**Background**
A maker of low-cost plastic toys wants a toy quadcopter with propeller guards for beginners, who fly it in living rooms and gardens and often hit walls. It should fly as it comes out of the box. A later version will carry a small camera. The maker expects to sell 200,000 a year. This is a cheap product, and cost decides between any two options that both work.

**Goals**
- Fly for 7 minutes on one charge.
- Lift a 10 g camera under the belly and still climb.
- Keep the propellers off a flat wall that is hit at walking pace, 1 m/s.
- Stop all propellers within 0.5 s when one is blocked.
- Stand upright after landing on a slope of up to 30°.
- Show the pilot below which end is the front, also at dusk.
- Let the owner change the battery without tools. Every other repair, down to a single motor, must need only a small screwdriver and no soldering.

**Constraints**
- Ready to fly, it must fit a retail tray of 350 x 350 x 115 mm.
- Flying mass is at most 125 g with battery and without camera.
- At least 50 mm must stay free between belly and floor, for the camera and for short grass.
- It uses the maker's stock battery: one lithium-polymer cell, 3.7 V and 600 mAh, 25 x 44 x 8.5 mm, 16 g, with leads and a polarised two-pole plug. The cell is charged outside the craft with an existing lead.
- It answers the maker's existing 2.4 GHz transmitter.
- It is used indoors, and outdoors on dry, calm days.
- The toolroom builds simple two-part tools. Side movements in a tool must be rare.
- Assembly is by hand, with screwdrivers and small bench presses.

# The design

**What the flight asks for**

1. **Thrust.** I budget 102 g in flight. The mouldings with their inside radii may bring it to about 113 g, so I size hover at 28 g a rotor. With the camera that is 123 g, and four rotors at 40 g give 160 g, a margin of 30%. Both thrusts are estimates to be tested.

2. **Current.** Seven minutes from 0.6 Ah allows 0.6 / 0.117 = 5.1 A on average. I estimate 3.6 A in hover and 5 A at full throttle.

**Large slow propellers or small fast ones**

3. **Propellers of 133 mm, 156 mm apart.** For a given thrust the ideal power falls as the diameter grows. A 55 mm propeller straight on the motor would need 133 / 55 = 2.4 times the power, which cuts a 10-minute hover to about 4. The full 350 mm tray would allow about 149 mm, but I keep 16 mm a side for packing.

4. **A geared 7 x 20 mm coreless motor.** At full throttle a propeller takes about 4.4 mN m, more than this motor's 3.3 mN m at stall, so direct drive fails. One spur stage of 9 to 55 teeth gives about 0.8 x 6.11 x 0.9 = 4.4 mN m at 32,100 / 6.11 = 5,250 rpm. Neighbouring rotors turn opposite ways, so yaw can be steered.

**Keeping a tiny gear mesh true**

5. **One carrier for motor and bearings.** The gears have module 0.35 and a centre distance of 11.2 mm. Only 0.09 mm separates the wheel's tips from the pinion's root, less than the play between two shells. A single PA6-GF30 moulding therefore holds the motor and both bronze bushes, whose centres lie 13.9 mm apart.

6. **Gears.** The pinion is PA6 and the wheel acetal, an unlike pair that wears well. At the 3 A current limit the tooth force is 2.0 mN m / 1.575 mm = 1.3 N, and the stress about 1.3 / (1.66 x 0.35 x 0.4) = 6 MPa.

7. **Shaft.** A 1.97 mm stainless pin runs in 2 mm bushes. Wheel and propeller driver are pressed to the floors of their bores, which sets 0.3 mm of end play without gauging. A 3.2 mm hexagon carries the torque, and one screw only holds the propeller on.

8. **Cooling.** In hover the winding loses 0.9² x 0.75 = 0.6 W. The motor's cap is open toward the rotor, so the wash enters there and leaves through six slots in the pod's floor.

**Guards that fit between the rotors**

9. **Fans, not rings.** Full rings at this clearance would be 161 mm across, but the rotors stand 156 mm apart. Each guard covers the outer quarter of its propeller. Its rim clears the blade tips by about 10 mm, and a flat wall stops 14 mm short of them. The price is an open side between guards, where a table corner or a child's fingers can reach the blades. Before release each side must be closed so that fingers cannot get in; how is to be worked out and tested.

10. **Spokes deep at the root.** The rim stands 10.5 mm above the level part of the spokes, so an inward push bends them up toward the blades. They are 5.4 mm deep at the boss and 2.1 mm at the rim, in PP, which bends without cracking.

**A body that opens for repair**

11. **Two shells on one flat parting, with separate pod covers.** A one-piece top would leave the drives loose until the craft is closed. Separate covers clamp each drive first, so all four can be run with the wiring in view. A tongue on each cover runs under the upper shell and round its screw boss, which keeps the arm a closed section across the seam. Walls are 0.92 mm of ABS.

12. **Battery.** The cell lies in a 26.4 x 45.2 x 9.8 mm bay whose floor is a hinged door, which cannot get lost as a loose lid can. A moulded bow latch opens by finger. The platform above carries the board, traps the door's trunnions and squeezes a 2 mm foam pad into the 1.3 mm above the cell, which has a little less than that to swell. A camera on the door would hang on its latch, so two bosses on the belly, 21.5 mm left of the middle, take the camera's screws. They fit the legs' 4 mm screws and a foot 1.2 mm thick. A camera that keeps 15 mm from the middle leaves the door free, and its 10 g ask only 10 x 21.5 / (4 x 78) = 0.7 g more of each left rotor than an even share.

13. **Legs.** Four sprung PP legs put their feet 77 mm from the centre, a track of 109 mm. With the mass centre about 75 mm up, it tips at atan(54.4 / 75) = 36°. The whole weight of 1.2 N resting on one leg gives 1.2 x 42.5 / 20.4 = 2.5 MPa at its root; a hard landing gives more and is to be tested.

**Wiring and electronics**

14. Motors and lamps plug into the board, so changing one needs no soldering. Each arm's wires lie in notched ribs. The battery leads are gripped in keyholes, so a pull does not reach their solder, and lie in loops long enough to bring the connector out of the bay. Each motor has its own current shunt. The controller limits it to 3 A, and cuts the power to all four if one stays blocked for 0.15 s. Without brakes the free propellers would run on too long, so a transistor across each motor then brakes it through its own winding. I estimate 1.9e-6 kg m² of inertia at each rotor, so its speed falls by 63% every 1.9e-6 x 0.8 / (0.00067 x 6.11)² = 0.09 s. Four motors at the limit draw 12 A through a 15 A connector. Red lamps in front and green behind shine down through lenses. The aerial is a 31 mm quarter wave.

**Making**

- Shells, covers, door and platform: ABS, injection moulded. At 200,000 sets a year the tools pay, and screw bosses, seats and clips come free.
- Guards, propellers and legs: PP, moulded. Wheels and drivers: acetal. Carriers: PA6-GF30. Pinions: PA6. Lenses: clear PS.
- Only the leg's tool needs a slide, for its screw hole. Elsewhere openings form where the tool's halves meet.
- Rotor shaft: cut from wire, knurled, ground centreless.
- Flight board: two-layer FR4, 38 mm square.
- Bought: motors, bushes, cell, switch, plugs, lamps, foam, aerial wire and 36 thread-forming screws.

**Assembly**

1. Press the bushes into the carrier, the pinion onto the motor and the shaft into the wheel. Pass the shaft up, press on the driver, then push the motor in while turning the wheel.
2. Lay lenses, lamps, switch and door in the lower shell. Screw down the platform, then the board.
3. Seat the drives, lay the wires, screw on the pod covers, plug in and test each direction.
4. Close the upper shell with eight screws from below.
5. Fit cell, legs, guards and propellers.

**Check against the brief**

The model does not yet have two changes needed before release: the sides between its guards are still open, and its spokes are not yet stiffened.

- Tray: met, 318 x 318 x 102 mm over guards and blades, in 350 x 350 x 115 mm.
- Mass: to be weighed with stiffer guards and closed sides, for which the estimate of 102 to 113 g leaves 12 g.
- Seven minutes: to be tested. Full throttle alone gives 0.6 / 5 = 7.2 min.
- Camera: lift to be tested, 160 g of thrust against 123 g, or 135 g if stiffer guards and closed sides use up the mass limit. Its two screw bosses on the belly leave the battery door free.
- Floor clearance: met, 55.7 mm under the door's finger tab against 50 mm.
- 30° slope: tipping met on estimate, 36°; the feet's grip, which takes a friction of tan 30° = 0.58, and a landing with some speed are to be tested. If bare PP slides, the feet need rubber soles.
- Wall at 1 m/s: missed. The craft brings 0.5 x 0.113 x 1² = 56 mJ, and I estimate that 18 mJ on one guard brings a spoke to the blades. That is about 0.56 m/s. Stiffer guards would cost mass, and beyond that speed I have only the blocked-rotor stop. Before release the spokes must become at least 0.5 x 135 / 18 = 3.8 times as stiff, enough for a craft at the 125 g limit with its camera; their depth is to be worked out and tested.
- Stop within 0.5 s: not shown yet. Power is cut at 0.15 s, and 3 x 0.09 = 0.27 s of braking takes a free propeller from 5,250 to about 260 rpm. That is 0.42 s, which leaves 0.08 s for friction to end the turning. This friction is still to be measured; if it is too weak, the propellers must become lighter or the cut come sooner. Spinning up to hover takes about 0.12 s, so take-off should not trip the cut; both are to be tested.
- Front visible: lamps fitted; brightness to be tested.
- Stock battery: its size is met, with 1.2 mm or more to spare each way, and it comes out with its plug to charge on the existing lead. That the plug is an A30 and the cell can give 12 A are my assumptions, which the maker must confirm before release.
- Transmitter: to be tested.
- Battery without tools: met. A finger tab draws back the latch's tooth, which bites 1 mm, the door swings 150° and the plug pulls apart by hand.
- Repairs by screwdriver: met if spares come ready to fit, such as a motor with its pinion and plug, but a motor takes 15 screws, because the legs cover the shell's screws.
- Dry use: met; the vents leave the inside open to water.
- Simple tools and hand assembly: met, with one slide in the whole set.
- Low cost: not costed; parts, tools and assembly must be priced before release.

design.py (build123d, millimetres) builds the pieces and their assembly, and ends with product, the parts list, where each made piece names the folder of its shop programs. Its other words: bodies: what moves as one, the first standing still; joins: how the copies of a body hold; joints: a tree, each at 0 in the pose drawn; after: joints that move first; holds_by: the pair that keeps a setting, or hand, or load; stops: copies that meet at the end of a range; couples: gears, screws, belts and cables; cables: drawn only; order: each copy with the way it comes from, and how far; show: about six seconds of the product at work; comes_out: pulls right out; limbs: a latch, tab or flap that bends as part of its piece; yearly: how many are made in a year; spec: the ratings, loads, sizes and flows of such a product; aside: pushed off its place meanwhile; drives: what moves each axis; tools: tool points with their payload; balances: it walks, flies, swims or balances. Part 1 of 2:

FILE: design.py
"""Toy quadcopter with propeller guards: four geared coreless motors in a moulded X-shaped shell."""

import functools
import math

from build123d import *


# ---- Layout. Heights count from the shells' parting; u runs out along an arm and v across it.
ARMS = (135, 45, 315, 225)  # front left, front right, rear right, rear left
HANDS = (-1, 1, -1, 1)
BLADE_ANGLES = (45, 134, 44, 137)
ROTOR_U = 110.5
PARTING = 77.2
WALL, RIB, DRAFT = 0.92, 0.9, 0.6
CREASE_R, CORNER_R = 1, 0.45  # inside corners: along a crease, and where walls, ribs and bosses meet
SHUT_OFF = 4  # the lean of faces where a mould's halves close on each other
SLIP, SNUG, PRESS = 0.2, 0.1, 0.08  # on diameter: pieces that drop in, pegs beside a screw, press fits in plastic
REACH = 14  # bosses, ribs and cuts run this far from the parting, out past the skin

# ---- Skins. A row: rim u, v; crease u, v; height; share of it at which the flank turns over; lean at the rim.
RIM = ((23.3, 23.3), (30, 18.3), (38, 15.5), (48, 13.9), (62, 11.9), (79, 9.3), (88.5, 8), (97, 10.8), (104, 12.8), (ROTOR_U, 13.3))
TOP = ((17.9, 17.9, 11, 0.62, 16), (26.3, 11.7, 11, 0.62, 16), (36.6, 8.5, 10.3, 0.66, 14), (47.5, 6.7, 9.5, 0.74, 11), (62, 4.4, 8.4, 0.86, 6),
       (79, 2.2, 7.1, 0.97, 3), (88.5, 2, 6.5, 0.97, 3), (97, 3.5, 6.4, 0.97, 3), (104, 5, 6.4, 0.97, 3), (ROTOR_U, 5.5, 6.4, 0.97, 3))
BELLY = ((18.6, 18.6, 12, 0.7, 12), (26.7, 12.4, 12, 0.7, 12), (36.8, 9, 11.7, 0.72, 11), (47.5, 7.4, 10.6, 0.76, 9), (62, 5.8, 8.9, 0.8, 6),
         (79, 4.4, 7.2, 0.84, 4), (88.5, 4.4, 8.6, 0.84, 3), (97, 7.7, 13, 0.85, 2), (104, 9.9, 13, 0.85, 2), (ROTOR_U, 10.4, 13, 0.85, 2))
DECK_Z, POD_TOP, BELLY_Z, POD_FLOOR = TOP[0][2], TOP[-1][2], -BELLY[0][2], -BELLY[-1][2]
DOME_R, DOME_H, GATE_FLAT = 24.7, 7.5, 1.2
RIDGE_FOOT, RIDGE_PEAK, RIDGE_TIP = (27.4, 8.2, 10.8), (33.5, 13), (76, 7.2)  # u, v, z; u, z; u, z
RIDGE_WALL = 1.12  # upright through its faces, in walls
VENTS, VENT_FIRST, VENT_STEP, VENT_SIZE, VENT_SLANT, VENT_SILL = 4, (44.6, 11.8), (3.33, -0.47), (5.2, 1.3), -57, 2.2
SEAM_U, SEAM_GAP = 79.3, 0.2

# ---- Screws and their bosses
SCREW_D, SCREW_SHORT, SCREW_LONG = 1.4, 4, 6
PILOT_D, CLEAR_D, WELL_D, BOSS_D, SLEEVE_D, NEST = 1.1, 1.6, 3.0, 3.2, 5.0, 0.8
TIP_ROOM = 0.7  # under a screw's point
SHELL_SCREWS_U, SLEEVE_TOPS, SLEEVE_HEAD = (42, 74.5), (5.3, 1.6), 2  # the sleeves rise so far that the whole pilot in the upper shell takes thread
POD_SCREW, POD_SEAT, EAR_T, SPIGOT_D = (-11.8, 7.3), -2.9, 1.0, 2.9
TABS_U, POD_TAB_ANGLE, TAB_W, TAB_H = (33, 64, 85), 32, 1.6, 1.3
TONGUE_W, TONGUE_T, TONGUE_TOP, TONGUE_LAP, NOSE_X, NOSE_W, LEDGE_X = 7.6, 1.3, 5.85, 3.5, 12, 3.4, 10.4
WIRE_V, WIRE_Z, WIRE_RIBS = (5.5, 3.4), -2.6, (SHELL_SCREWS_U[0], 81)

# ---- Drive, about the rotor's axis
MODULE, PINION_TEETH, GEAR_TEETH, SHIFT, BACKLASH = 0.35, 9, 55, 0.45, 0.08
RATIO = GEAR_TEETH / PINION_TEETH
MOTOR_X = -MODULE * (PINION_TEETH + GEAR_TEETH) / 2
MOTOR_D, MOTOR_L, MOTOR_Z, MOTOR_SHAFT_D, MOTOR_SHAFT_L = 7, 20, -6.9, 1, 4.3
PINION_D, PINION_L, PINION_AF, PINION_Z, TOOTH_LEAD = 4, 3.3, 0.92, MOTOR_Z - MOTOR_SHAFT_L, 0.4
GEAR_Z, GEAR_FACE, GEAR_HUB_D, GEAR_RIM_D, GEAR_SPOKES = -10.4, 2, 4, 16.2, 5
SHAFT_L, JOURNAL_D, KNURL_L, BORE_FLOOR = 24.2, 1.97, 3.5, 0.8
HEX_AF, HEX_L, DRIVER_D, DRIVER_L, PROP_SCREW_D, PROP_SCREW_L, PROP_PILOT_D = 3.2, 5.2, 4.2, 9, 1.7, 5, 1.35
BUSH_BORE, BUSH_D, BUSH_L, BUSH_PROUD, END_PLAY = 2, 4, 3, 0.3, 0.3
SHAFT_Z = GEAR_Z + BORE_FLOOR
DRIVER_Z = SHAFT_Z + SHAFT_L - KNURL_L
DRIVER_TOP = DRIVER_Z + DRIVER_L
BUSH_Z = (SHAFT_Z + KNURL_L + END_PLAY, DRIVER_Z - BUSH_L)
SOCKET_D, SOCKET_TOP, SHIELD_TOP, SOCKET_FLOOR, TOWER_D, NECK_R = 8.9, 1.5, 5, 0.8, 5.6, 1.5
BUSH_PRESS, SEAT_PRESS, SEAT_LAND, CRUSH_RIBS, CRUSH_W = 0.04, 0.06, 3, 3, 1.2

# ---- Pod cover, about the rotor's axis
CAP_R, CAP_TOP, CAP_CUT_X, CAP_TAPER, CAP_SLIT_ANGLE = 6.25, 15.8, -9.3, 2, 130
HOOP_R, HOOP_TOP, WINDOW_W, WINDOW_END = (4.5, 5.4), 11.5, 8.2, 10
FAIRING_AT, FAIRING_SIZE = (-16.1, 0, 5.3), (10.6, 3.0, 5.2)

# ---- Propeller
HUB_TOP, HUB_D, RECESS_D, HUB_WEB, HUB_SOCKET = 23.5, 6.2, 4.3, 1, 5
PROP_R, TIP_ROUND = 66.5, 3.4
BLADE_PLAN = ((0, -6.5), (5.5, -7), (11.8, -11.7), (PROP_R, -6.2), (PROP_R, 3.6), (12, 5.9))
BLADE_ANGLE, BLADE_CAMBER, BLADE_T, EDGE_T = (24, 12), (0.014, 0.026), (1.4, 0.8), 0.7  # at the hub and at the tip
BLADE_BLEND, BLADE_STEP = 6.5, 4  # how far out the hub runs into the blade; between sections

# ---- Guard, about the rotor's axis
GUARD_PCR, GUARD_PEG_ANGLE, GUARD_PAD_Z, GUARD_PAD_D, GUARD_BOSS_D, GUARD_BOSS_H, GUARD_FLOOR = 11, 65, 6.2, 4, 4.4, 5.6, 1.6
GUARD_PEG_D, GUARD_PEG_L, GUARD_PEG_PRESS = 2.3, 5.2, 0.06
SPOKE_D, SPOKE_Z, SPOKE_SPLAY, ARC_R, ARC_D = 2.3, 9, 30.6, 43.1, 1.9
SPOKE_DEEP = (5.4, 2.1)  # at the boss and at the rim: they keep a bumped guard out of the blades up to about 0.56 m/s, not yet at 1 m/s
SPOKE_FLARE = ((2.2, 2), (1.4, 2.3), (0.6, 3.2), (-0.1, 5.2))  # distance from the rim's inner edge, width
GUARD_R, GUARD_BEND_R, GUARD_RISE = 78.5, 54, 10.5
GUARD_RIM = ((0, GUARD_R, 4.1, 2.8), (9, GUARD_R, 4, 2.8), (18, GUARD_R, 3.7, 2.8), (27, GUARD_R, 3.2, 2.8), (34.5, GUARD_R - 0.1, 2.7, 2.8),
             (40, GUARD_R - 0.1, 2.4, 2.5), (45, GUARD_R + 1, 2.3, 2.3))  # angle, radius, width, height

# ---- Battery bay, door and cell
BAY_W, BAY_END, BAY_STEP, BAY_FLOOR, BAY_TOP, BAY_DRAFT, PLUG_ROOM_W = 26.4, 30.4, -19.1, -17.1, -2.5, 1.5, 19.4
HINGE_Y, HINGE_Z, CRADLE_R, KNUCKLE_W, KNUCKLE_R, TRUNNION_D, TRUNNION_L = 28.5, BAY_FLOOR, 2.4, 19.6, 1.9, 2.8, 2.8
DOOR_T, DOOR_GAP, DOOR_HEEL, DOOR_RIB_X, DOOR_RIB_H = 1.1, 0.2, (7, 11), 8.2, 3  # heel: as thick as the knuckle so far, and its end
GATE_NOTCH = (4, 1.9)  # in the bay's front wall: width, and height above the hinge
DOOR_POSTS_X, DOOR_POST = (11.3, 8.2), (2, 1.4)  # front and rear
DOOR_SWING, STOP_X, STOP_W, STOP_REACH, SWING_ROOM = 150, 11.3, 1.6, 5.2, 1.2
LATCH_W, LATCH_T, LATCH_H, LATCH_GAPS, LATCH_BITE, LATCH_RAMP, LATCH_TAB, LATCH_BEND = 12, 1.15, 12.3, (2.5, 1.4), 1, 3.6, 4.4, 6.5  # gaps: at the foot and in the bow
CELL, CELL_Y = (25, 44, 8.5), 3.5  # with its protection circuit; the bay takes 26.4 x 45.2 x 9.8
PAD = (22, 6, 2)  # foam, squeezed by a third: it keeps the cell still and lets it swell
BAY_VENTS_Y, BAY_VENT, POD_VENTS, POD_VENT_R, POD_VENT = range(-14, 18, 5), (13.5, 2.6), 6, 5.7, (5.5, 2.2)

# ---- Platform, board, switch, lamps and skids
PLATFORM_Z, PLATFORM_SCREW, PLATFORM_WINDOW, WINDOW_PITCH = -7.3, (17.6, 9), (19, 13), 19
RAIL_X, RAIL_Y, RAIL_W, RAIL_H, RAIL_FLANGE = 12.7, 17.5, 1.2, 2.6, 2.8  # the platform's ribs pass between the board's posts and the headers' pins
BOARD_SIZE, BOARD_T, BOARD_Z, BOARD_HOLES, BOARD_CORNER = 38, 1, -2.8, 32, 2
MOTOR_SOCKET_AT, LAMP_SOCKET_AT, SWITCH_SOCKET_AT = (9.6, 15.6), (16.2, 9.9), (16.2, 4)
MOTOR_PLUG, SMALL_PLUG, CELL_PLUG = (7.5, 3.8, 6, 2.5), (4.25, 3.2, 4.2, 1.25), (5.9, 3.6, 6, 2)  # JST EH, Molex PicoBlade and A30: length, width, height, pitch
SWITCH_PLUG = (5.5, 3.2, 4.2, 2.5)  # PicoBlade of three poles, wired on the outer two: it fits no lamp's header, and a lamp's plug cannot bridge it
BATTERY_PADS, AERIAL_PAD = ((5.6, -15.2), (2.5, -15.2)), (-3.5, 15.6)
LEAD_D, LEAD_CLIP, LEAD_PITCH, LEAD_GRIP = 1.3, (0, -20.6), 2.4, 0.2  # grip: the keyholes are so much narrower than the leads
LEAD_LOOP, LOOP_R = (13.5, -23.8, -10.2), 3.7  # the battery leads' slack: centre and mean radius
AERIAL_L, AERIAL_RISE = 31, 13
SWITCH_X, SWITCH_SIZE, SWITCH_TRAVEL, KNOB, KNOB_L = 21.5, (3.7, 8.6, 3.7), 2, 1.5, 4
SWITCH_Z = PLATFORM_Z - SWITCH_SIZE[2]
CAMERA_SCREW = (-SWITCH_X, 5)  # on the belly's left, clear of the door
LENS_U, LENS_SEAT, LENS_SIZE, LENS_DEPTH, LENS_FLANGE, LENS_T, LAMP_D = 59, -6.5, (18, 5.4), 5, (21, 7.4), 1, 3
LAMP_FLAT = 1.55  # on the flange of a 3 mm LED, at its cathode
LAMP_Z, POST_D, POST_U, LENS_POCKET = LENS_SEAT + LENS_T + 1, 1.5, LENS_U + 2, (5.1, 5, 2.8)  # pocket: offset, length, width
SKID_Z, SKID_SCREW_U, SKID_PEG_U, SKID_PEG_D, SKID_PEG_L, SKID_PAD_W, SKID_PAD_L, SKID_PAD_T = -12.4, 27.5, 34.5, 3.6, 4.5, 5.2, 14.4, 1.2
SKID_ROOT, SKID_ANKLE, SKID_BOW, SKID_FOOT_U, SKID_FOOT_D, SKID_FOOT_L = (7.2, 4), (3.2, 2.4), 0.3, 77, 3, 12  # sections: along the arm, across it
SKID_PAD_U = SKID_SCREW_U + (SKID_PAD_L - SKID_PAD_W) / 2


def polar(radius, angle):
    return radius * math.cos(math.radians(angle)), radius * math.sin(math.radians(angle))


def both(x, y):
    return (x, y), (x, -y)


def corners(x, y):
    return (x, y), (-x, y), (-x, -y), (x, -y)


def on_arms(*points):
    """Places given in u and v, repeated on the four arms."""
    return [Rot(0, 0, arm) * (p if isinstance(p, Location) else Pos(*p)) for arm in ARMS for p in points]


def peg(d, start, end, draft=DRAFT):
    """A boss or core pin along z: d across at start, growing toward end by its draft."""
    return Solid.make_cone(d / 2, d / 2 + abs(end - start) * math.tan(math.radians(draft)), abs(end - start), Plane((0, 0, start), z_dir=(0, 0, end - start)))


def rod(d, start, end):
    return Solid.make_cylinder(d / 2, abs(end - start), Plane((0, 0, min(start, end))))


def block(x0, x1, y0, y1, z0, z1):
    return Solid.make_box(abs(x1 - x0), abs(y1 - y0), abs(z1 - z0), Plane((min(x0, x1), min(y0, y1), min(z0, z1))))


def rib(length, width, start, end, draft=DRAFT):
    """A rib along z: length by width at start, growing toward end by its draft."""
    grow = 2 * abs(end - start) * math.tan(math.radians(draft))
    return Solid.make_loft([Wire.make_rect(length + g, width + g, Plane((0, 0, z))) for g, z in ((0, start), (grow, end))], ruled=True)


def bar(length, width, start, end, draft=DRAFT):
    """The same with round ends."""
    with BuildPart() as made:
        with BuildSketch(Plane.XY.offset(start)):
            SlotOverall(length, width)
        extrude(amount=end - start, taper=-draft)
    return made.part


def pilot(mouth, floor, d=PILOT_D):
    """The cored hole of a thread-forming screw, d across halfway down, with its lead-in."""
    way, narrow = math.copysign(1, floor - mouth), d - abs(floor - mouth) * math.tan(math.radians(DRAFT))
    return peg(narrow, floor, mouth - way) + peg(d - 0.1, mouth + 0.3 * way, mouth - 0.05 * way, 45)


def roots(builder):
    """The edges along which the last feature meets a wall; those in the parting face are left out."""
    return [edge for edge in builder.edges(Select.NEW) if abs((edge @ 0.5).Z) > 0.01]


# ---------------------------------------------------------------- skins

STATIONS = [sum(math.dist(a, b) for a, b in zip(RIM[:k], RIM[1:k + 1])) for k in range(len(RIM))]


def headings(points):
    """Tangents of a rail from the waist to the rotor's axis; its height never overshoots a row."""
    steps = [b - a for a, b in zip(STATIONS, STATIONS[1:])]
    rates = [(b - a) / h for a, b, h in zip(points, points[1:], steps)]
    inner = []
    for p, q, g, h in zip(rates, rates[1:], steps, steps[1:]):
        mean = (p * h + q * g) / (g + h)
        inner.append(Vector(mean.X, mean.Y, 2 * p.Z * q.Z / (p.Z + q.Z) if p.Z * q.Z > 1e-9 else 0))
    return [Vector(1, -1, 0).normalized() * rates[0].length, *inner, Vector(rates[-1].length, 0, 0)]


@functools.cache
def rails(rows, inset):
    """Five curves along one flank of an arm, from rim to crease, lying inset under the skin."""
    curves = []
    for t in (0, 0.25, 0.5, 0.75, 1):
        points, ups = [], []
        for rim, (u, v, height, knee, lean) in zip(RIM, rows):
            foot, crease = Vector(*rim), Vector(u, v, height)
            turn = foot + ((Vector(u, v) - foot).normalized() * math.tan(math.radians(lean)) + Vector(0, 0, 1)) * knee * height
            points.append(foot * (1 - t) ** 2 + turn * 2 * t * (1 - t) + crease * t * t)
            ups.append((turn - foot) * (1 - t) + (crease - turn) * t)
        inward = []
        for along, up in zip(headings(points), ups):
            normal = along.cross(up).normalized()
            other = Vector(along.Z, 0, -along.X).normalized()
            inward.append(Vector(normal.X, normal.Y) / (1 - normal.Z ** 2) if t == 0 else (normal + other) / (1 + normal.dot(other)) if t == 1 else normal)
        points = [p + n * inset for p, n in zip(points, inward)]
        curves.append(Edge.make_spline(points, headings(points), parameters=STATIONS, scale=False))
    return curves


@functools.cache
def hull(rows, inset):
    """Half of the X-shaped body, above z = 0, with its arms along x and y: lofted flanks, decks between the creases, round pods."""
    curves = rails(rows, inset)
    flank = Shell.make_loft([Wire([c]) for c in curves]).face()
    crease, corner, pod = curves[-1], curves[-1] @ 0, curves[-1] @ 1
    nose = Face.revolve(flank.edges().sort_by(Axis.X)[-1], -180, Axis((ROTOR_U, 0, 0), (0, 0, 1)))
    round_end = lambda p: Edge.make_three_point_arc(p, (ROTOR_U + p.Y, 0, p.Z), (p.X, -p.Y, p.Z))
    arm = [flank, flank.mirror(Plane.XZ), Face.make_surface_from_curves(crease, crease.mirror(Plane.XZ)), nose,
           Face(Wire([round_end(pod), Edge.make_line((pod.X, -pod.Y, pod.Z), pod)]))]
    rim = [curves[0], curves[0].mirror(Plane.XZ), round_end(curves[0] @ 1)]
    round_about = lambda shapes: [s.rotate(Axis.Z, a) for a in (0, 90, 180, 270) for s in shapes]
    middle = Face(Wire.make_polygon([(x, y, corner.Z) for x, y in corners(corner.X, corner.X)]))
    return Solid(Shell([*round_about(arm), middle, Face(Wire(round_about(rim)))])).fix()


def ridge(inset):
    """The three-faced ridge on an arm, with a skirt that sinks into the deck."""
    u, v, z = RIDGE_FOOT
    peak = Vector(RIDGE_PEAK[0], 0, RIDGE_PEAK[1])
    feet = [Vector(*p) for p in ((u, v, z), (u, -v, z), (RIDGE_TIP[0], 0, RIDGE_TIP[1]))]
    low = [Vector(p.X, p.Y, 4) for p in feet]
    faces = [low] + [f for k in range(3) for f in ((peak, feet[k - 1], feet[k]), (feet[k], feet[k - 1], low[k - 1], low[k]))]
    return Pos(0, 0, -RIDGE_WALL * inset) * Solid(Shell([Face(Wire.make_polygon(f)) for f in faces])).fix()


@functools.cache
def top_skin(inset):
    """The upper shell's outside, or the surface that lies inset under it: hull, dome and ridges; only the inner one is cut off, just past the seams."""
    sphere = (DOME_R ** 2 + DOME_H ** 2) / (2 * DOME_H)
    centre, foot = DECK_Z + DOME_H - sphere, DECK_Z - inset - 0.3
    with BuildPart() as skin:
        add(hull(TOP, inset).rotate(Axis.Z, 45))
        if inset == WALL:  # on the inside the creases are rounded
            Box(2 * SEAM_U + 2, 2 * SEAM_U + 2, 2 * REACH, rotation=(0, 0, 45), mode=Mode.INTERSECT)
            fillet([edge for edge in skin.edges() if (edge @ 0.5).Z > WALL and edge.length > SEAM_U / 2], CREASE_R)
        with BuildSketch(Plane.XZ):
            with BuildLine():
                edge = math.sqrt((sphere - inset) ** 2 - (foot - centre) ** 2)
                crown = centre + math.sqrt((sphere - inset) ** 2 - GATE_FLAT ** 2)
                RadiusArc((GATE_FLAT, crown), (edge, foot), sphere - inset)
                Polyline((edge, foot), (edge - 3, foot - 3), (0, foot - 3), (0, crown), (GATE_FLAT, crown))
            make_face()
        revolve(axis=Axis.Z)
        with Locations(on_arms((0, 0))):
            add(ridge(inset))
        if inset == WALL:  # and so are the valleys that meet under each ridge's peak
            peak = RIDGE_PEAK[1] - RIDGE_WALL * WALL
            fillet([edge for edge in skin.edges().filter_by(GeomType.LINE) if abs(edge.bounding_box().max.Z - peak) < 0.01], CREASE_R)
    return skin.part


def inside_seams():
    """All that lies between the four seams, whose faces lean for draft."""
    return Rot(0, 0, 45) * rib(2 * SEAM_U - SEAM_GAP - 0.7, 2 * SEAM_U - SEAM_GAP - 0.7, 20, -1, 1)


def vents():
    """Eight groups of slanted slots in the arms' flanks."""
    slot = bar(*VENT_SIZE, VENT_SILL, REACH)
    u, v = VENT_FIRST
    return [place * slot for place in on_arms(*(Pos(u + k * VENT_STEP[0], s * (v + k * VENT_STEP[1])) * Rot(0, 0, s * VENT_SLANT) for k in range(VENTS) for s in (1, -1)))]


def make_upper_shell():
    with BuildPart() as pillars:
        for u, top in zip(SHELL_SCREWS_U, SLEEVE_TOPS):  # the bosses nest in the lower shell's sleeves
            with Locations(on_arms((u, 0))):
                add(peg(BOSS_D, top - NEST, REACH))
        with Locations(on_arms((POST_U, 0))):  # a post on each lamp's flange, outboard of its legs, holds lamp and lens down
            add(peg(POST_D, LAMP_Z + 0.05, REACH))
    with BuildPart() as room:
        add(top_skin(WALL))
        add(pillars.part, mode=Mode.SUBTRACT)
        fillet(roots(room), CORNER_R)
    with BuildPart() as shell:
        add(top_skin(0))
        add(room.part, mode=Mode.SUBTRACT)
        add(inside_seams(), mode=Mode.INTERSECT)
        add(vents(), mode=Mode.SUBTRACT)
        with Locations(on_arms((POST_U, 0))):
            add(peg(POST_D, LAMP_Z + 0.05, 0))
        for u, top in zip(SHELL_SCREWS_U, SLEEVE_TOPS):
            with Locations(on_arms((u, 0))):
                add(pilot(top - NEST, top - SLEEVE_HEAD + SCREW_LONG + TIP_ROOM), mode=Mode.SUBTRACT)
    return shell.part


# ---------------------------------------------------------------- pod cover

GUARD_PEGS = [polar(GUARD_PCR, s * GUARD_PEG_ANGLE) for s in (1, -1)]


def beyond_seam():
    """All that lies outside an arm's seam, about the rotor's axis."""
    return Pos(SEAM_U + SEAM_GAP / 2 + 0.35 + 30 - ROTOR_U, 0) * rib(60, 60, 20, -1, 1)


def cap_front():
    """The cut that opens the motor cap toward the rotor."""
    return Pos(CAP_CUT_X + 10.4, 0) * rib(20, 30, POD_TOP - 4, CAP_TOP + 2, 2)


@functools.cache
def cover_skin(inset):
    """The pod cover's outside, or the surface that lies inset under it: hull, motor cap and wire fairing."""
    long, wide, high = (size - inset for size in FAIRING_SIZE)
    with BuildPart() as cap:
        with Locations((MOTOR_X, 0, POD_TOP - 2.5)):
            height = CAP_TOP - POD_TOP + 2.5 - inset
            Cone(CAP_R - inset, CAP_R - inset - height * math.tan(math.radians(CAP_TAPER)), height, align=(Align.CENTER, Align.CENTER, Align.MIN))
        if not inset:
            fillet(cap.edges().sort_by(Axis.Z)[-1], 0.6)
        add(cap_front(), mode=Mode.SUBTRACT)
    with BuildPart() as fairing:
        for share in (-0.97, -0.88, -0.72, -0.5, -0.25, 0, 0.2):
            full = math.sqrt(1 - share ** 2)
            with BuildSketch(Plane.YZ.offset(FAIRING_AT[0] + share * long)):
                with Locations((0, FAIRING_AT[2] - inset)):
                    Ellipse((high + inset) * full, wide * full, rotation=-90)
        loft()
    with BuildPart() as skin:
        add(Pos(-ROTOR_U, 0) * hull(TOP, inset))
        add(beyond_seam(), mode=Mode.INTERSECT)
        add(cap.part)
        add(fairing.part)
    return skin.part


def cover_openings():
    """The window round the rotor's tower and two cooling slits at the cap's foot."""
    with BuildPart() as window:
        with Locations(((MOTOR_X + WINDOW_END) / 2, 0)):
            add(rib(WINDOW_END - MOTOR_X, WINDOW_W, 2, 10))
        with Locations((MOTOR_X, 0)):
            add(peg(2 * HOOP_R[1] + 0.1, 10, 2), mode=Mode.SUBTRACT)
        with Locations((GUARD_PCR, 0)):
            add(peg(GUARD_PAD_D + 0.1, 10, 2), mode=Mode.SUBTRACT)
    slits = [Pos(MOTOR_X, 0) * Rot(0, 0, s * CAP_SLIT_ANGLE) * Pos(CAP_R + 0.3, 0) * Rot(0, 0, 90) * bar(2.8, 1, 3.5, CAP_TOP) for s in (1, -1)]
    return [window.part, *slits]


EYE_X, SEAM_X = SHELL_SCREWS_U[1] - ROTOR_U, SEAM_U - ROTOR_U


def make_pod_cover():
    with BuildPart() as tongue:  # it runs under the upper shell, whose boss passes through its eye, so that the arm is a closed section across the seam
        with BuildSketch(Plane.XY.offset(TONGUE_TOP)):
            with Locations((EYE_X, 0)):
                Circle(TONGUE_W / 2)
                Rectangle(SEAM_X + TONGUE_LAP - EYE_X, TONGUE_W, align=(Align.MIN, Align.CENTER))
        extrude(amount=-TONGUE_T)
        with Locations((EYE_X, 0)):
            add(rod(BOSS_D + SLIP, 0, TONGUE_TOP) + peg(BOSS_D + SLIP, TONGUE_TOP - 0.3, TONGUE_TOP + 0.05, 40), mode=Mode.SUBTRACT)
    with BuildPart() as room:
        add(cover_skin(WALL))
        add(block(SEAM_X - 1, SEAM_X + TONGUE_LAP, -TONGUE_W / 2, TONGUE_W / 2, TONGUE_TOP - TONGUE_T, REACH), mode=Mode.SUBTRACT)
        for x, y in both(*POD_SCREW):  # screw bosses, run into the wall
            add(Pos(x, y * 1.3) * Rot(0, 0, 90) * bar(BOSS_D + 0.6 * abs(y), BOSS_D, 0, 7), mode=Mode.SUBTRACT)
        with Locations(both(MOTOR_X, MOTOR_D / 3)):  # two ribs keep the motor from lifting out of mesh
            add(rib(2, WALL, MOTOR_Z + MOTOR_L + SLIP, CAP_TOP), mode=Mode.SUBTRACT)
        with Locations((MOTOR_X, 0)):  # the cap's wall thickens where the hoop joins it
            ring = rod(2 * CAP_R, POD_TOP - WALL + 0.1, CAP_TOP) - peg(2 * HOOP_R[0] - 0.2, CAP_TOP, 3)
            add(ring & Pos(CAP_CUT_X - MOTOR_X, 0) * rib(2.2, 3 * CAP_R, 3, CAP_TOP), mode=Mode.SUBTRACT)
    with BuildPart() as hoop:
        with Locations((MOTOR_X, 0)):
            add(peg(2 * HOOP_R[1] - 0.1, HOOP_TOP, POD_TOP - WALL / 2))
        add(cap_front(), mode=Mode.INTERSECT)
    with BuildPart() as cover:
        add(cover_skin(0))
        add(room.part, mode=Mode.SUBTRACT)
        add(hoop.part)
        add(tongue.part)
        with Locations((MOTOR_X, 0)):
            add(peg(2 * HOOP_R[0] - 0.2, HOOP_TOP + 0.1, 3), mode=Mode.SUBTRACT)
        with Locations((GUARD_PCR, 0), *GUARD_PEGS):  # pads for the guard; the middle one also holds the carrier's nose down
            add(peg(GUARD_PAD_D, GUARD_PAD_Z, 0))
        add(cover_openings(), mode=Mode.SUBTRACT)
        with Locations((GUARD_PCR, 0)):
            add(pilot(GUARD_PAD_Z, 1), mode=Mode.SUBTRACT)
        with Locations(GUARD_PEGS):
            add(peg(GUARD_PEG_D - GUARD_PEG_PRESS, GUARD_PAD_Z - GUARD_PEG_L, GUARD_PAD_Z + 1) + peg(GUARD_PEG_D - GUARD_PEG_PRESS, GUARD_PAD_Z - 0.25, GUARD_PAD_Z + 0.1, 45), mode=Mode.SUBTRACT)
        with Locations(both(*POD_SCREW)):
            add(pilot(0, POD_SEAT + SCREW_LONG + TIP_ROOM), mode=Mode.SUBTRACT)
    return cover.part


# ---------------------------------------------------------------- guard

def guard_height(radius):
    """The guard lies level near the pod and curves up to the blades' plane."""
    return SPOKE_Z + GUARD_RISE * (max(radius - GUARD_BEND_R, 0) / (GUARD_R - GUARD_BEND_R)) ** 2


def oval(centre, across, up):
    """A closed section with the two half axes given; it starts at its underside."""
    return Wire([Edge.make_spline([centre - up * math.cos(k * math.pi / 6) + across * math.sin(k * math.pi / 6) for k in range(12)], periodic=True, parameters=list(range(13)))])


def spoke(root, angle, rim_w):
    """An oval spoke from its boss out to the rim, and the flare with which it meets the rim."""
    way, across = Vector(*polar(1, angle)), Vector(*polar(1, angle + 90))
    along = Vector(*root).dot(way)
    length = math.sqrt(GUARD_R ** 2 - GUARD_PCR ** 2 + along ** 2) - along

    def at(s):
        plan = Vector(*root) + way * s
        return plan + Vector(0, 0, guard_height(plan.length))

    def section(s, wide, high):
        return oval(at(s), across * wide / 2, (at(s + 0.1) - at(s - 0.1)).normalized().cross(across) * high / 2)

    edge = length - rim_w / 2
    stem = [section((edge - SPOKE_FLARE[0][0]) * k / 12, SPOKE_D + (SPOKE_FLARE[0][1] - SPOKE_D) * k / 12, SPOKE_DEEP[0] + (SPOKE_DEEP[1] - SPOKE_DEEP[0]) * (k / 12) ** 2) for k in range(13)]
    flare = [stem[-1], *(section(edge - back, wide, SPOKE_DEEP[1]) for back, wide in SPOKE_FLARE[1:])]
    return Solid.make_loft(stem) + Solid.make_loft(flare)


def make_guard():
    def rim_section(angle, radius, wide, high):
        out = Vector(*polar(1, angle))
        slope = guard_height(radius + 0.5) - guard_height(radius - 0.5)
        return oval(out * radius + Vector(0, 0, guard_height(radius)), (out + Vector(0, 0, slope)) * wide / 2, Vector(0, 0, high / 2))

    rows = [(-a, *rest) for a, *rest in GUARD_RIM[:0:-1]] + list(GUARD_RIM)
    end, radius, wide, high = GUARD_RIM[-1]
    x, y = GUARD_PEGS[0]
    along = x * math.cos(math.radians(SPOKE_SPLAY)) + y * math.sin(math.radians(SPOKE_SPLAY))
    dx, dy = polar(math.sqrt(ARC_R ** 2 - GUARD_PCR ** 2 + along ** 2) - along, SPOKE_SPLAY)
    span = math.degrees(math.atan2(y + dy, x + dx))
    top = GUARD_PAD_Z + GUARD_BOSS_H
    with BuildPart() as guard:
        add(Solid.make_loft([rim_section(*row) for row in rows]))
        for s in (1, -1):  # round tips
            add(Solid.make_loft([rim_section(s * (end + more), radius + 0.25 * more, wide * full, high * full) for more, full in ((0, 1), (0.35, 0.91), (0.62, 0.68), (0.8, 0.3))]))
        add(spoke((GUARD_PCR, 0), 0, GUARD_RIM[0][2]))
        for root, s in zip(GUARD_PEGS, (1, -1)):
            add(spoke(root, s * SPOKE_SPLAY, GUARD_RIM[4][2]))
        with BuildSketch(Plane.XZ.rotated((0, 0, -span))):
            with Locations((ARC_R, SPOKE_Z)):
                Circle(ARC_D / 2)
        revolve(axis=Axis.Z, revolution_arc=2 * span)
        with Locations((GUARD_PCR, 0), *GUARD_PEGS):
            add([peg(GUARD_BOSS_D, end, SPOKE_Z) for end in (GUARD_PAD_Z, top)])
            add(peg(WELL_D - 0.2, GUARD_PAD_Z + GUARD_FLOOR, top), mode=Mode.SUBTRACT)
        with Locations((GUARD_PCR, 0)):
            add(rod(CLEAR_D, GUARD_PAD_Z, top), mode=Mode.SUBTRACT)
        with Locations(GUARD_PEGS):  # pegs, a push fit in the cover
            tip = GUARD_PAD_Z - GUARD_PEG_L + 0.4
            add(peg(GUARD_PEG_D, tip + 0.3, GUARD_PAD_Z) + peg(GUARD_PEG_D - 0.6, tip, tip + 0.3, 45))
    return guard.part


# ---------------------------------------------------------------- propeller; z = 0 at the top of the hub

def blade_lines():
    """At each station from tip to tip: three points across the back, a little wider than the blade, and the thickness at each."""
    lines, last = [], math.ceil(PROP_R / BLADE_STEP) * BLADE_STEP
    for x in range(-last, last + 1, BLADE_STEP):
        out, blend = abs(x) / PROP_R, math.tanh(x / BLADE_BLEND)
        angle = (BLADE_ANGLE[0] + (BLADE_ANGLE[1] - BLADE_ANGLE[0]) * out) * blend
        camber = BLADE_CAMBER[0] + (BLADE_CAMBER[1] - BLADE_CAMBER[0]) * out ** 2
        middle, half = (2.2 * out - 3.4) * blend, 10.4 - 4.2 * out ** 1.5
        slope = math.tan(math.radians(angle)) + 2 * camber * middle
        thick = BLADE_T[1] + (BLADE_T[0] - BLADE_T[1]) / (1 + (x / 20) ** 2)
        lines.append(([Vector(x, y, slope * y - camber * y * y) for y in (middle - half, middle, middle + half)], (EDGE_T, thick, EDGE_T)))
    return lines


def arch(points):
    return Edge.make_spline(points, parameters=[0, 0.5, 1])


def make_propeller_a():
    """Anticlockwise, seen from above."""
    sections = []
    for back, thick in blade_lines():
        face = [p - Vector(0, 0, t) for p, t in zip(back, thick)]
        sections.append(Wire([arch(back), Edge.make_line(back[-1], face[-1]), arch(face[::-1]), Edge.make_line(face[0], back[0])]))
    seat = DRIVER_TOP - HUB_TOP
    with BuildPart() as propeller:
        add(Solid.make_loft(sections))
        with BuildSketch() as plan:
            Polygon(*BLADE_PLAN, *((-x, -y) for x, y in BLADE_PLAN), align=None)
            fillet([v for v in plan.vertices() if abs(v.X) > PROP_R - 1], TIP_ROUND)
            fillet([v for v in plan.vertices() if 5 < abs(v.X) < 13 and v.X * v.Y < 0], 2)
        extrude(amount=10, both=True, mode=Mode.INTERSECT)
        add(peg(HUB_D, seat - HUB_SOCKET, -0.85))
        add(rod(RECESS_D, seat + HUB_WEB, 2), mode=Mode.SUBTRACT)
        add(rod(PROP_SCREW_D + SLIP, seat, 0), mode=Mode.SUBTRACT)
        with BuildSketch(Plane.XY.offset(seat)):  # the hexagon carries the torque
            RegularPolygon(HEX_AF / 2 + 0.02, 6, major_radius=False)
        extrude(amount=-HUB_SOCKET, taper=-DRAFT, mode=Mode.SUBTRACT)
        add(peg(HEX_AF, seat - HUB_SOCKET + 0.5, seat - HUB_SOCKET - 0.1, 45), mode=Mode.SUBTRACT)
    return propeller.part


def make_propeller_b():
    """Clockwise: the mirror image."""
    with BuildPart() as propeller:
        add(make_propeller_a())
        mirror(about=Plane.XZ, mode=Mode.REPLACE)
    return propeller.part


# ---------------------------------------------------------------- lower shell

@functools.cache
def belly_hull(inset):
    """The lower half of the body; on the inside its creases are rounded."""
    body = hull(BELLY, inset)
    if inset == WALL:
        body = body.fillet(CREASE_R, [edge for edge in body.edges() if (edge @ 0.5).Z > WALL and (edge.length > ROTOR_U / 2 or edge.geom_type == GeomType.CIRCLE)])
    return body.rotate(Axis.X, 180).rotate(Axis.Z, 45)


BAY_BOTTOM = BAY_FLOOR - DOOR_T
CATCH_Y = LATCH_BITE + 0.1 - BAY_END


def bay(grow, bottom):
    """The rooms for the cell and, narrower, for its plug; or with grow their outside. The step between them stops the cell."""
    with BuildPart() as box:
        for wide, front, rear in ((BAY_W, BAY_END, BAY_STEP), (PLUG_ROOM_W, 0, -BAY_END)):
            with BuildSketch(Plane.XY.offset(bottom)):
                with Locations((0, (front + rear) / 2)):
                    RectangleRounded(wide + 2 * grow, front - rear + 2 * grow, 0.5 + grow)
            extrude(amount=BAY_TOP - bottom, taper=-BAY_DRAFT)
        if grow == WALL:
            fillet([edge for edge in box.edges(Select.NEW) if bottom + 1 < (edge @ 0.5).Z < BAY_TOP - 1], WALL)
    return box.part


@functools.cache
def belly_skin(inset):
    """The lower shell's outside, or the surface that lies inset under it: hull and bay."""
    with BuildPart() as skin:
        add(belly_hull(inset))
        add(bay(WALL - inset, BAY_FLOOR if inset else BAY_BOTTOM))
        if not inset:
            fillet(roots(skin), CORNER_R)
    return skin.part


def door_plan(gap):
    """The bay's mouth, or less gap the door that fills it. A ledge at the rear is the latch's catch; the cradles stand in the front corners."""
    with BuildSketch() as plan:
        for wide, front, rear in ((BAY_W, HINGE_Y - CRADLE_R, BAY_STEP), (PLUG_ROOM_W, 0, CATCH_Y), (KNUCKLE_W + 2 * DOOR_GAP, HINGE_Y + gap if gap else BAY_END, 0)):
            with Locations((0, (front + rear) / 2)):
                Rectangle(wide - 2 * gap, front - rear - 2 * gap)
        fillet([v for v in plan.vertices() if abs(v.X) > BAY_W / 2 - 1 and v.Y < 0], 0.5)
    return plan.sketch


def cradle_slots():
    """The seats of the door's trunnions, open toward the platform."""
    with BuildPart() as slots:
        with BuildSketch(Plane.YZ):
            with Locations((HINGE_Y, HINGE_Z)):
                Circle((TRUNNION_D + SLIP) / 2)
                Trapezoid(TRUNNION_D + SLIP, 6, 92, align=(Align.CENTER, Align.MIN))
        extrude(amount=KNUCKLE_W / 2 + TRUNNION_L + DOOR_GAP, both=True)
    return slots.part


def swing_room():
    """The bay's front wall ends above the hinge, so that the door swings on to its stops; a notch lets the vestige of the door's gate pass."""
    notch = Pos(0, BAY_END) * rib(GATE_NOTCH[0], 3 * WALL, HINGE_Z + GATE_NOTCH[1], HINGE_Z, SHUT_OFF)
    return block(-BAY_W / 2, BAY_W / 2, HINGE_Y, BAY_END + 2 * WALL, BAY_BOTTOM - 1, HINGE_Z + SWING_ROOM) + notch


def door_stop():
    """A buttress on the bay's front wall. The open door's heel meets it well out from the hinge, which spares the trunnions."""
    face = Pos(HINGE_Y, HINGE_Z) * Rot(0, 0, DOOR_SWING)
    near, far = ((face * Pos(-reach, -KNUCKLE_R - 0.02)).position for reach in (STOP_REACH - 1, STOP_REACH))
    with BuildPart() as stop:
        with BuildSketch(Plane.YZ):
            Polygon((BAY_END + WALL / 2, HINGE_Z + SWING_ROOM), (BAY_END + WALL, HINGE_Z + SWING_ROOM), (near.X, near.Y), (far.X, far.Y), (far.X + 0.25, BAY_TOP), (BAY_END + WALL / 2, BAY_TOP), align=None)
        extrude(amount=STOP_W, both=True)
        add(rib(STOP_W, 4 * BAY_END, BAY_BOTTOM - 1, BAY_TOP), mode=Mode.INTERSECT)
    return stop.part


def rim_at(u):
    """A place on the rim with x pointing inward."""
    rim = rails(BELLY, 0)[0]
    t = min((k / 200 for k in range(201)), key=lambda t: abs((rim @ t).X - u))
    return rim @ t, math.degrees(math.atan2((rim % t).Y, (rim % t).X)) - 90


def tab_places():
    spots = [rim_at(u) for u in TABS_U] + [(Vector(ROTOR_U, 0) + Vector(*polar(RIM[-1][1], POD_TAB_ANGLE)), POD_TAB_ANGLE - 180)]
    return on_arms(*(Pos(p.X, s * p.Y) * Rot(0, 0, s * angle) for p, angle in spots for s in (1, -1)))


POD_SCREWS = [(ROTOR_U + x, y) for x, y in both(*POD_SCREW)]


def belly_openings():
    """What the outside's steel forms: screw wells, vents, lens windows, the skids' and the camera's holes and the switch's slot."""
    well = lambda seat: peg(WELL_D, seat, -REACH)
    cuts = [p * well(top - SLEEVE_HEAD) for u, top in zip(SHELL_SCREWS_U, SLEEVE_TOPS) for p in on_arms((u, 0))]
    cuts += [p * well(POD_SEAT) for p in on_arms(*POD_SCREWS)]
    cuts += [p * bar(LENS_SIZE[0] + SLIP, LENS_SIZE[1] + SLIP, LENS_SEAT, -REACH) for p in on_arms((LENS_U, 0))]
    cuts += [p * bar(*POD_VENT, POD_FLOOR + 2, -REACH) for p in on_arms(*(Pos(ROTOR_U, 0) * spot for spot in PolarLocations(POD_VENT_R, POD_VENTS).local_locations))]
    cuts += [p * pilot(SKID_Z, SKID_Z - SKID_PAD_T + SCREW_SHORT + TIP_ROOM) for p in on_arms((SKID_SCREW_U, 0))]
    cuts += [p * (peg(SKID_PEG_D + SNUG, SKID_Z + SKID_PEG_L + 0.4, SKID_Z - 1) + peg(SKID_PEG_D + SNUG, SKID_Z + 0.3, SKID_Z - 0.1, 45)) for p in on_arms((SKID_PEG_U, 0))]
    cuts += [Pos(SWITCH_X, 0) * rib(KNOB + 0.8, KNOB + SWITCH_TRAVEL + 0.8, SWITCH_Z + 0.2, -REACH)]
    cuts += [Pos(x, y) * pilot(BELLY_Z, BELLY_Z - SKID_PAD_T + SCREW_SHORT + TIP_ROOM) for x, y in both(*CAMERA_SCREW)]
    return cuts


def belly_features():
    """All that stands on the inside of the lower shell."""
    sleeves = [p * peg(SLEEVE_D, top, -REACH) for u, top in zip(SHELL_SCREWS_U, SLEEVE_TOPS) for p in on_arms((u, 0))]
    carrier_seats = [p * bar(SLEEVE_D - 0.1 + POD_SCREW[1] / 2, SLEEVE_D - 0.1, -EAR_T, -REACH) for p in on_arms(*(Pos(u, v * 1.25) * Rot(0, 0, 90) for u, v in POD_SCREWS))]
    nose_ledges = [p * bar(4, TAB_W, -EAR_T, -REACH) for p in on_arms((ROTOR_U + LEDGE_X + 2, 0))]
    wire_ribs = [p * rib(RIB, 32, WIRE_Z + 1.4, -REACH) for p in on_arms(*((u, 0) for u in WIRE_RIBS))]
    tab_feet = [p * Pos(1.25, 0) * rib(2.3, TAB_W, 0, -REACH) for p in tab_places()]
    lens_seats = [p * bar(LENS_SIZE[0] + 2, LENS_SIZE[1] + 2, LENS_SEAT, -REACH) for p in on_arms((LENS_U, 0))]
    platform_bosses = [Pos(x, y) * peg(BOSS_D, PLATFORM_Z, -REACH) for x, y in corners(*PLATFORM_SCREW)]
    skid_bosses = [p * peg(d, SKID_Z + high, -REACH) for u, d, high in ((SKID_SCREW_U, BOSS_D, 4.4), (SKID_PEG_U, SKID_PEG_D + 2, SKID_PEG_L + 1.3)) for p in on_arms((u, 0))]
    camera_bosses = [Pos(x, y) * peg(BOSS_D, BELLY_Z + 4.4, -REACH) for x, y in both(*CAMERA_SCREW)]
    switch_block = Pos(SWITCH_X, 0) * rib(SWITCH_SIZE[0] + 2, SWITCH_SIZE[1] + 2, SWITCH_Z + 2, -REACH)
    return [*sleeves, *carrier_seats, *nose_ledges, *wire_ribs, *tab_feet, *lens_seats, *platform_bosses, *skid_bosses, *camera_bosses, switch_block]


def make_lower_shell():
    with BuildPart() as room:
        add(belly_skin(WALL))
        add(belly_features(), mode=Mode.SUBTRACT)
        fillet(roots(room), CORNER_R)
        with Locations(on_arms(((SKID_SCREW_U + SHELL_SCREWS_U[0]) / 2, 0))):  # a low web ties each skid's bosses to the sleeve
            add(rib(SHELL_SCREWS_U[0] - SKID_SCREW_U, RIB, SKID_Z + 4, -REACH), mode=Mode.SUBTRACT)
        with Locations(on_arms(*(p for u, v in zip(WIRE_RIBS, WIRE_V) for p in both(u, v)))):  # notches that clip the wires
            add(rib(2, 2, WIRE_Z - 0.7, 0))
        with Locations((SWITCH_X, 0)):  # the switch's pocket
            add(rib(SWITCH_SIZE[0] + SLIP, SWITCH_SIZE[1] + SLIP, SWITCH_Z, SWITCH_Z + 3))
    with BuildPart() as tab:
        with BuildSketch(Plane.XZ):
            Polygon((WALL + 0.15, 0), (2.4, 0), (2.35, TAB_H), (WALL + 0.75, TAB_H), align=None)
        extrude(amount=TAB_W / 2, both=True)
    with BuildPart() as cradles:  # they also stop the cell at the front
        with BuildSketch(Plane.YZ.offset(KNUCKLE_W / 2 + DOOR_GAP)):
            with Locations((HINGE_Y, HINGE_Z)):
                Circle(CRADLE_R)
            with Locations((HINGE_Y - CRADLE_R, HINGE_Z)):
                Rectangle(BAY_END + WALL / 2 - HINGE_Y + CRADLE_R, 2.9, align=(Align.MIN, Align.MIN))
        extrude(amount=(BAY_W + WALL - KNUCKLE_W) / 2 - DOOR_GAP)
        mirror(about=Plane.YZ)
    with BuildPart() as shell:
        add(belly_skin(0))
        with Locations(on_arms((SKID_PAD_U, 0))):
            add(bar(SKID_PAD_L + 0.4, SKID_PAD_W + 0.4, SKID_Z, BELLY_Z + 0.6, 15))
        add(swing_room(), mode=Mode.SUBTRACT)
        with GridLocations(2 * STOP_X, 0, 2, 1):
            add(door_stop())
        add(room.part, mode=Mode.SUBTRACT)
        extrude(Pos(0, 0, BAY_FLOOR) * door_plan(0), amount=-DOOR_T, mode=Mode.SUBTRACT)
        add(cradles.part)
        add(cradle_slots(), mode=Mode.SUBTRACT)
        with Locations(tab_places()):
            add(tab.part)
        for u, top in zip(SHELL_SCREWS_U, SLEEVE_TOPS):
            with Locations(on_arms((u, 0))):
                add(peg(SLEEVE_D, top, 0))
                add(rod(BOSS_D + SLIP, top - NEST, top) + peg(BOSS_D + SLIP, top - 0.3, top + 0.05, 40) + rod(CLEAR_D, top - SLEEVE_HEAD, top), mode=Mode.SUBTRACT)
        add(belly_openings(), mode=Mode.SUBTRACT)
        with Locations(on_arms(*POD_SCREWS)):
            add(rod(SPIGOT_D + SLIP, -EAR_T - NEST, -EAR_T) + peg(SPIGOT_D + SLIP, -EAR_T - 0.3, 0.05 - EAR_T, 35) + rod(CLEAR_D, POD_SEAT, -EAR_T), mode=Mode.SUBTRACT)
        with Locations(corners(*PLATFORM_SCREW)):
            add(pilot(PLATFORM_Z, PLATFORM_Z + WALL - SCREW_SHORT - TIP_ROOM), mode=Mode.SUBTRACT)
    return shell.part


# ---------------------------------------------------------------- battery door, about its hinge

LATCH_OUT = CATCH_Y + DOOR_GAP - HINGE_Y  # the back of the latch's free leg, and the front of its fixed one
LATCH_IN = LATCH_OUT + 2 * LATCH_T + LATCH_GAPS[0]
BOW_R = LATCH_GAPS[1] / 2 + LATCH_T
BOW_Y, BOW_Z = LATCH_IN - 0.2 - BOW_R, LATCH_H - BOW_R


def latch_gap(grow):
    """The side view of the gap between the latch's legs; with grow, of the bow round it."""
    r = LATCH_GAPS[1] / 2 + grow
    with BuildSketch() as side:
        with BuildLine():
            Polyline((BOW_Y - r, BOW_Z), (LATCH_OUT + LATCH_T - grow, 0), (LATCH_IN - LATCH_T + grow, 0), (BOW_Y + r, BOW_Z))
            ThreePointArc((BOW_Y + r, BOW_Z), (BOW_Y, BOW_Z + r), (BOW_Y - r, BOW_Z))
        make_face()
    return side.sketch

def make_battery_door():
    """The bay's floor: it swings down and the cell drops out. z = 0 on its inner face."""
    with BuildPart() as latch:  # a bow spring, the tooth with its lead-in, and the finger tab; the cell's weight draws the tooth further in
        with BuildSketch(Plane.YZ):
            add(latch_gap(LATCH_T))
            add(latch_gap(0), mode=Mode.SUBTRACT)
            tip = LATCH_OUT - DOOR_GAP - LATCH_BITE
            Polygon((tip, 0), (LATCH_OUT + 0.6, 0), (LATCH_OUT + 0.6, LATCH_RAMP + 0.4), (tip, 0.4), align=None)
            Polygon((LATCH_OUT, 0), (LATCH_OUT + 0.1, -LATCH_TAB), (LATCH_OUT + LATCH_T - 0.1, -LATCH_TAB), (LATCH_OUT + LATCH_T, 0), align=None)
        extrude(amount=LATCH_W, both=True)
        with BuildSketch(Plane.XZ.offset(-BOW_Y)):
            Trapezoid(LATCH_W, LATCH_H + 1, 90 - SHUT_OFF, align=(Align.CENTER, Align.MIN))
            Trapezoid(LATCH_W, LATCH_TAB + 1, 89, rotation=180, align=(Align.CENTER, Align.MIN))
        extrude(amount=8, both=True, mode=Mode.INTERSECT)
    with BuildPart() as knuckle:
        Cylinder(TRUNNION_D / 2, KNUCKLE_W + 2 * TRUNNION_L, rotation=(0, 90, 0))
        chamfer(knuckle.edges().filter_by(GeomType.CIRCLE), 0.3)
        Cylinder(KNUCKLE_R, KNUCKLE_W, rotation=(0, 90, 0))
    with BuildPart() as door:
        with BuildSketch():
            add(Pos(0, -HINGE_Y) * door_plan(DOOR_GAP))
            with Locations((0, LATCH_IN - LATCH_T)):
                Rectangle(LATCH_W + 2, 8, align=(Align.CENTER, Align.MAX), mode=Mode.SUBTRACT)
            with Locations([(0, y - HINGE_Y) for y in BAY_VENTS_Y]):
                SlotOverall(*BAY_VENT, mode=Mode.SUBTRACT)
        extrude(amount=-KNUCKLE_R)
        with BuildSketch(Plane.YZ):  # thinner behind the heel
            Polygon((-DOOR_HEEL[0], -KNUCKLE_R), (-DOOR_HEEL[1], -DOOR_T), (LATCH_OUT - 1, -DOOR_T), (LATCH_OUT - 1, -KNUCKLE_R), align=None)
        extrude(amount=BAY_W, both=True, mode=Mode.SUBTRACT)
        for x in (DOOR_RIB_X, -DOOR_RIB_X):  # two ribs carry the cell in a hard landing
            with BuildSketch(Plane.YZ.offset(x)):
                Polygon((LATCH_OUT, -DOOR_T / 2), (LATCH_OUT, -DOOR_T - 0.5), (LATCH_OUT + 8, -DOOR_T - DOOR_RIB_H), (-STOP_REACH, -DOOR_T - DOOR_RIB_H), (-CRADLE_R - 0.6, -DOOR_T), align=None)
            extrude(amount=DOOR_T / 2, both=True)
            fillet([edge for edge in roots(door) if (edge @ 0.5).Y > LATCH_OUT + 1], CORNER_R)
        add([latch.part, knuckle.part])
        across = door.edges().filter_by(Axis.X).filter_by_position(Axis.Z, -0.01, 0.01)
        fillet([across.sort_by_distance((0, y, 0))[0] for y in (LATCH_IN, -KNUCKLE_R)], CORNER_R)  # the roots of latch and knuckle
    return door.part


# ---------------------------------------------------------------- platform, board, lens and skid

def rib_plan(wide):
    """The plan of two ribs from door post to door post, tied across at the rear. They take a push on the door to the platform's screws."""
    line = ((DOOR_POSTS_X[0], HINGE_Y), (RAIL_X, RAIL_Y), (RAIL_X, -RAIL_Y), (DOOR_POSTS_X[1], -HINGE_Y))
    with BuildSketch() as plan:
        Polygon(*((x - wide / 2, y) for x, y in line), *((x + wide / 2, y) for x, y in line[::-1]), align=None)
        mirror(about=Plane.YZ)
        with Locations((0, -RAIL_Y)):
            Rectangle(2 * RAIL_X, wide)
        fillet(plan.vertices(), 0.5)
    return plan.sketch


def make_platform():
    """The ceiling of the battery bay: it carries the board, and traps the switch and the door's trunnions. z = 0 at its underside."""
    post = BOARD_Z - PLATFORM_Z
    with BuildPart() as platform:
        with BuildSketch():
            add(rib_plan(RAIL_FLANGE))
            RectangleRounded(BOARD_HOLES + 5, BOARD_HOLES + 5, 2.5)
            with Locations(corners(*PLATFORM_SCREW)):
                Circle(2.2)
            with Locations((SWITCH_X - 1.5, 0)):
                RectangleRounded(SWITCH_SIZE[0] + 4.6, SWITCH_SIZE[1] + 2, 1)
            for x, y in zip(DOOR_POSTS_X, (HINGE_Y, -HINGE_Y)):
                with Locations((x, y / 2), (-x, y / 2)):
                    RectangleRounded(DOOR_POST[0] + 0.8, HINGE_Y + DOOR_POST[1] + 1, 0.5)
            with Locations(LEAD_CLIP):  # two keyholes hold the battery leads, so that a pull does not reach their solder
                Rectangle(2 * RAIL_X - RAIL_FLANGE, 4.4)
                with GridLocations(LEAD_PITCH, 0, 2, 1):
                    Circle((LEAD_D - LEAD_GRIP) / 2, mode=Mode.SUBTRACT)
                    Rectangle(LEAD_D - 2 * LEAD_GRIP, 3, align=(Align.CENTER, Align.MAX), mode=Mode.SUBTRACT)
            with Locations((SWITCH_X - 0.9, 0)):  # a fork, open to the edge, lets the switch come with its lead and plug
                RectangleRounded(6, 6.2, 0.5, align=(Align.MIN, Align.CENTER), mode=Mode.SUBTRACT)
            with GridLocations(0, WINDOW_PITCH, 1, 2):
                RectangleRounded(*PLATFORM_WINDOW, 2, mode=Mode.SUBTRACT)
            with Locations(corners(*PLATFORM_SCREW)):
                Circle(CLEAR_D / 2, mode=Mode.SUBTRACT)
        extrude(amount=WALL)
        extrude(Pos(0, 0, WALL) * rib_plan(RAIL_W), amount=RAIL_H, taper=DRAFT)
        fillet(platform.edges().filter_by_position(Axis.Z, WALL, WALL).filter_by(lambda edge: edge.is_interior), CORNER_R)
        with Locations(corners(BOARD_HOLES / 2, BOARD_HOLES / 2)):
            add(peg(BOSS_D, post, WALL / 2))
            add(pilot(post, post + BOARD_T - SCREW_SHORT - 0.6), mode=Mode.SUBTRACT)
        for x, y, end in zip(DOOR_POSTS_X, (HINGE_Y, -HINGE_Y), (HINGE_Z + TRUNNION_D / 2, BAY_FLOOR)):  # the front posts close the cradles; the door shuts against the rear ones
            with Locations((x, y), (-x, y)):
                add(rib(*DOOR_POST, end + SNUG - PLATFORM_Z, WALL / 2))
    return platform.part


def make_flight_board():
    with BuildPart() as board:
        with BuildSketch():
            RectangleRounded(BOARD_SIZE, BOARD_SIZE, BOARD_CORNER)
            with GridLocations(BOARD_HOLES, BOARD_HOLES, 2, 2):
                Circle(CLEAR_D / 2, mode=Mode.SUBTRACT)
        extrude(amount=BOARD_T)
    return board.part


def make_lens():
    """A clear blister that holds its lamp. z = 0 at the flange's underside."""
    with BuildPart() as lens:
        add(bar(*LENS_SIZE, 0, -LENS_DEPTH, -1))
        fillet(lens.edges().group_by(Axis.Z)[0], 1.8)
        add(bar(*LENS_FLANGE, 0, LENS_T, 0))
        add(peg(LAMP_D + SNUG, 1.2 - LENS_DEPTH, LENS_T) + peg(LAMP_D + SNUG, LENS_T - 0.2, LENS_T + 0.05, 45), mode=Mode.SUBTRACT)
        with GridLocations(2 * LENS_POCKET[0], 0, 2, 1):
            add(bar(*LENS_POCKET[1:], 1.2 - LENS_DEPTH, LENS_T), mode=Mode.SUBTRACT)
        with Locations((0, -LAMP_FLAT - 0.05 - RIB)):  # a key beside the lamp's flat sets its polarity and keeps its legs away from the post
            add(rib(4, 2 * RIB, LENS_T + 0.9, LENS_T))
    return lens.part


SKID_DROP = PARTING + SKID_Z - SKID_FOOT_D / 2


def make_skid():
    """A sprung leg with a short runner; it bows out under its arm, within the arm's outline. x is the arm's u; z = 0 on top of the pad."""
    def section(t):
        long, wide = (root + (ankle - root) * t for root, ankle in zip(SKID_ROOT, SKID_ANKLE))
        centre = Vector(SKID_PEG_U + (SKID_FOOT_U - SKID_PEG_U) * (t + SKID_BOW * t * (1 - t)), 0, -SKID_PAD_T - (SKID_DROP - SKID_PAD_T) * t)
        return oval(centre, Vector(0, wide / 2, 0), Vector(long / 2, 0, 0))

    with BuildPart() as skid:
        add(Pos(SKID_PAD_U, 0) * bar(SKID_PAD_L, SKID_PAD_W, 0, -SKID_PAD_T, 0))
        add(Solid.make_loft([section(k / 4) for k in range(5)]))
        with BuildSketch(Plane.XY.offset(-SKID_DROP)):
            with Locations((SKID_FOOT_U, 0)):
                SlotOverall(SKID_FOOT_L, SKID_FOOT_D)
            split(bisect_by=Plane.XZ)
        revolve(axis=Axis((0, 0, -SKID_DROP), (1, 0, 0)))
        add(Pos(SKID_PEG_U, 0) * (rod(SKID_PEG_D, 0, SKID_PEG_L - 0.3) + peg(SKID_PEG_D - 0.6, SKID_PEG_L, SKID_PEG_L - 0.3, 45)))
        add(Pos(SKID_SCREW_U, 0) * rod(CLEAR_D, 0, -SKID_PAD_T), mode=Mode.SUBTRACT)
    return skid.part


# ---------------------------------------------------------------- drive

CARRIER_LOW, TOWER_ENDS = MOTOR_Z - SOCKET_FLOOR, (BUSH_Z[0] + BUSH_PROUD, BUSH_Z[1] + BUSH_L - BUSH_PROUD)
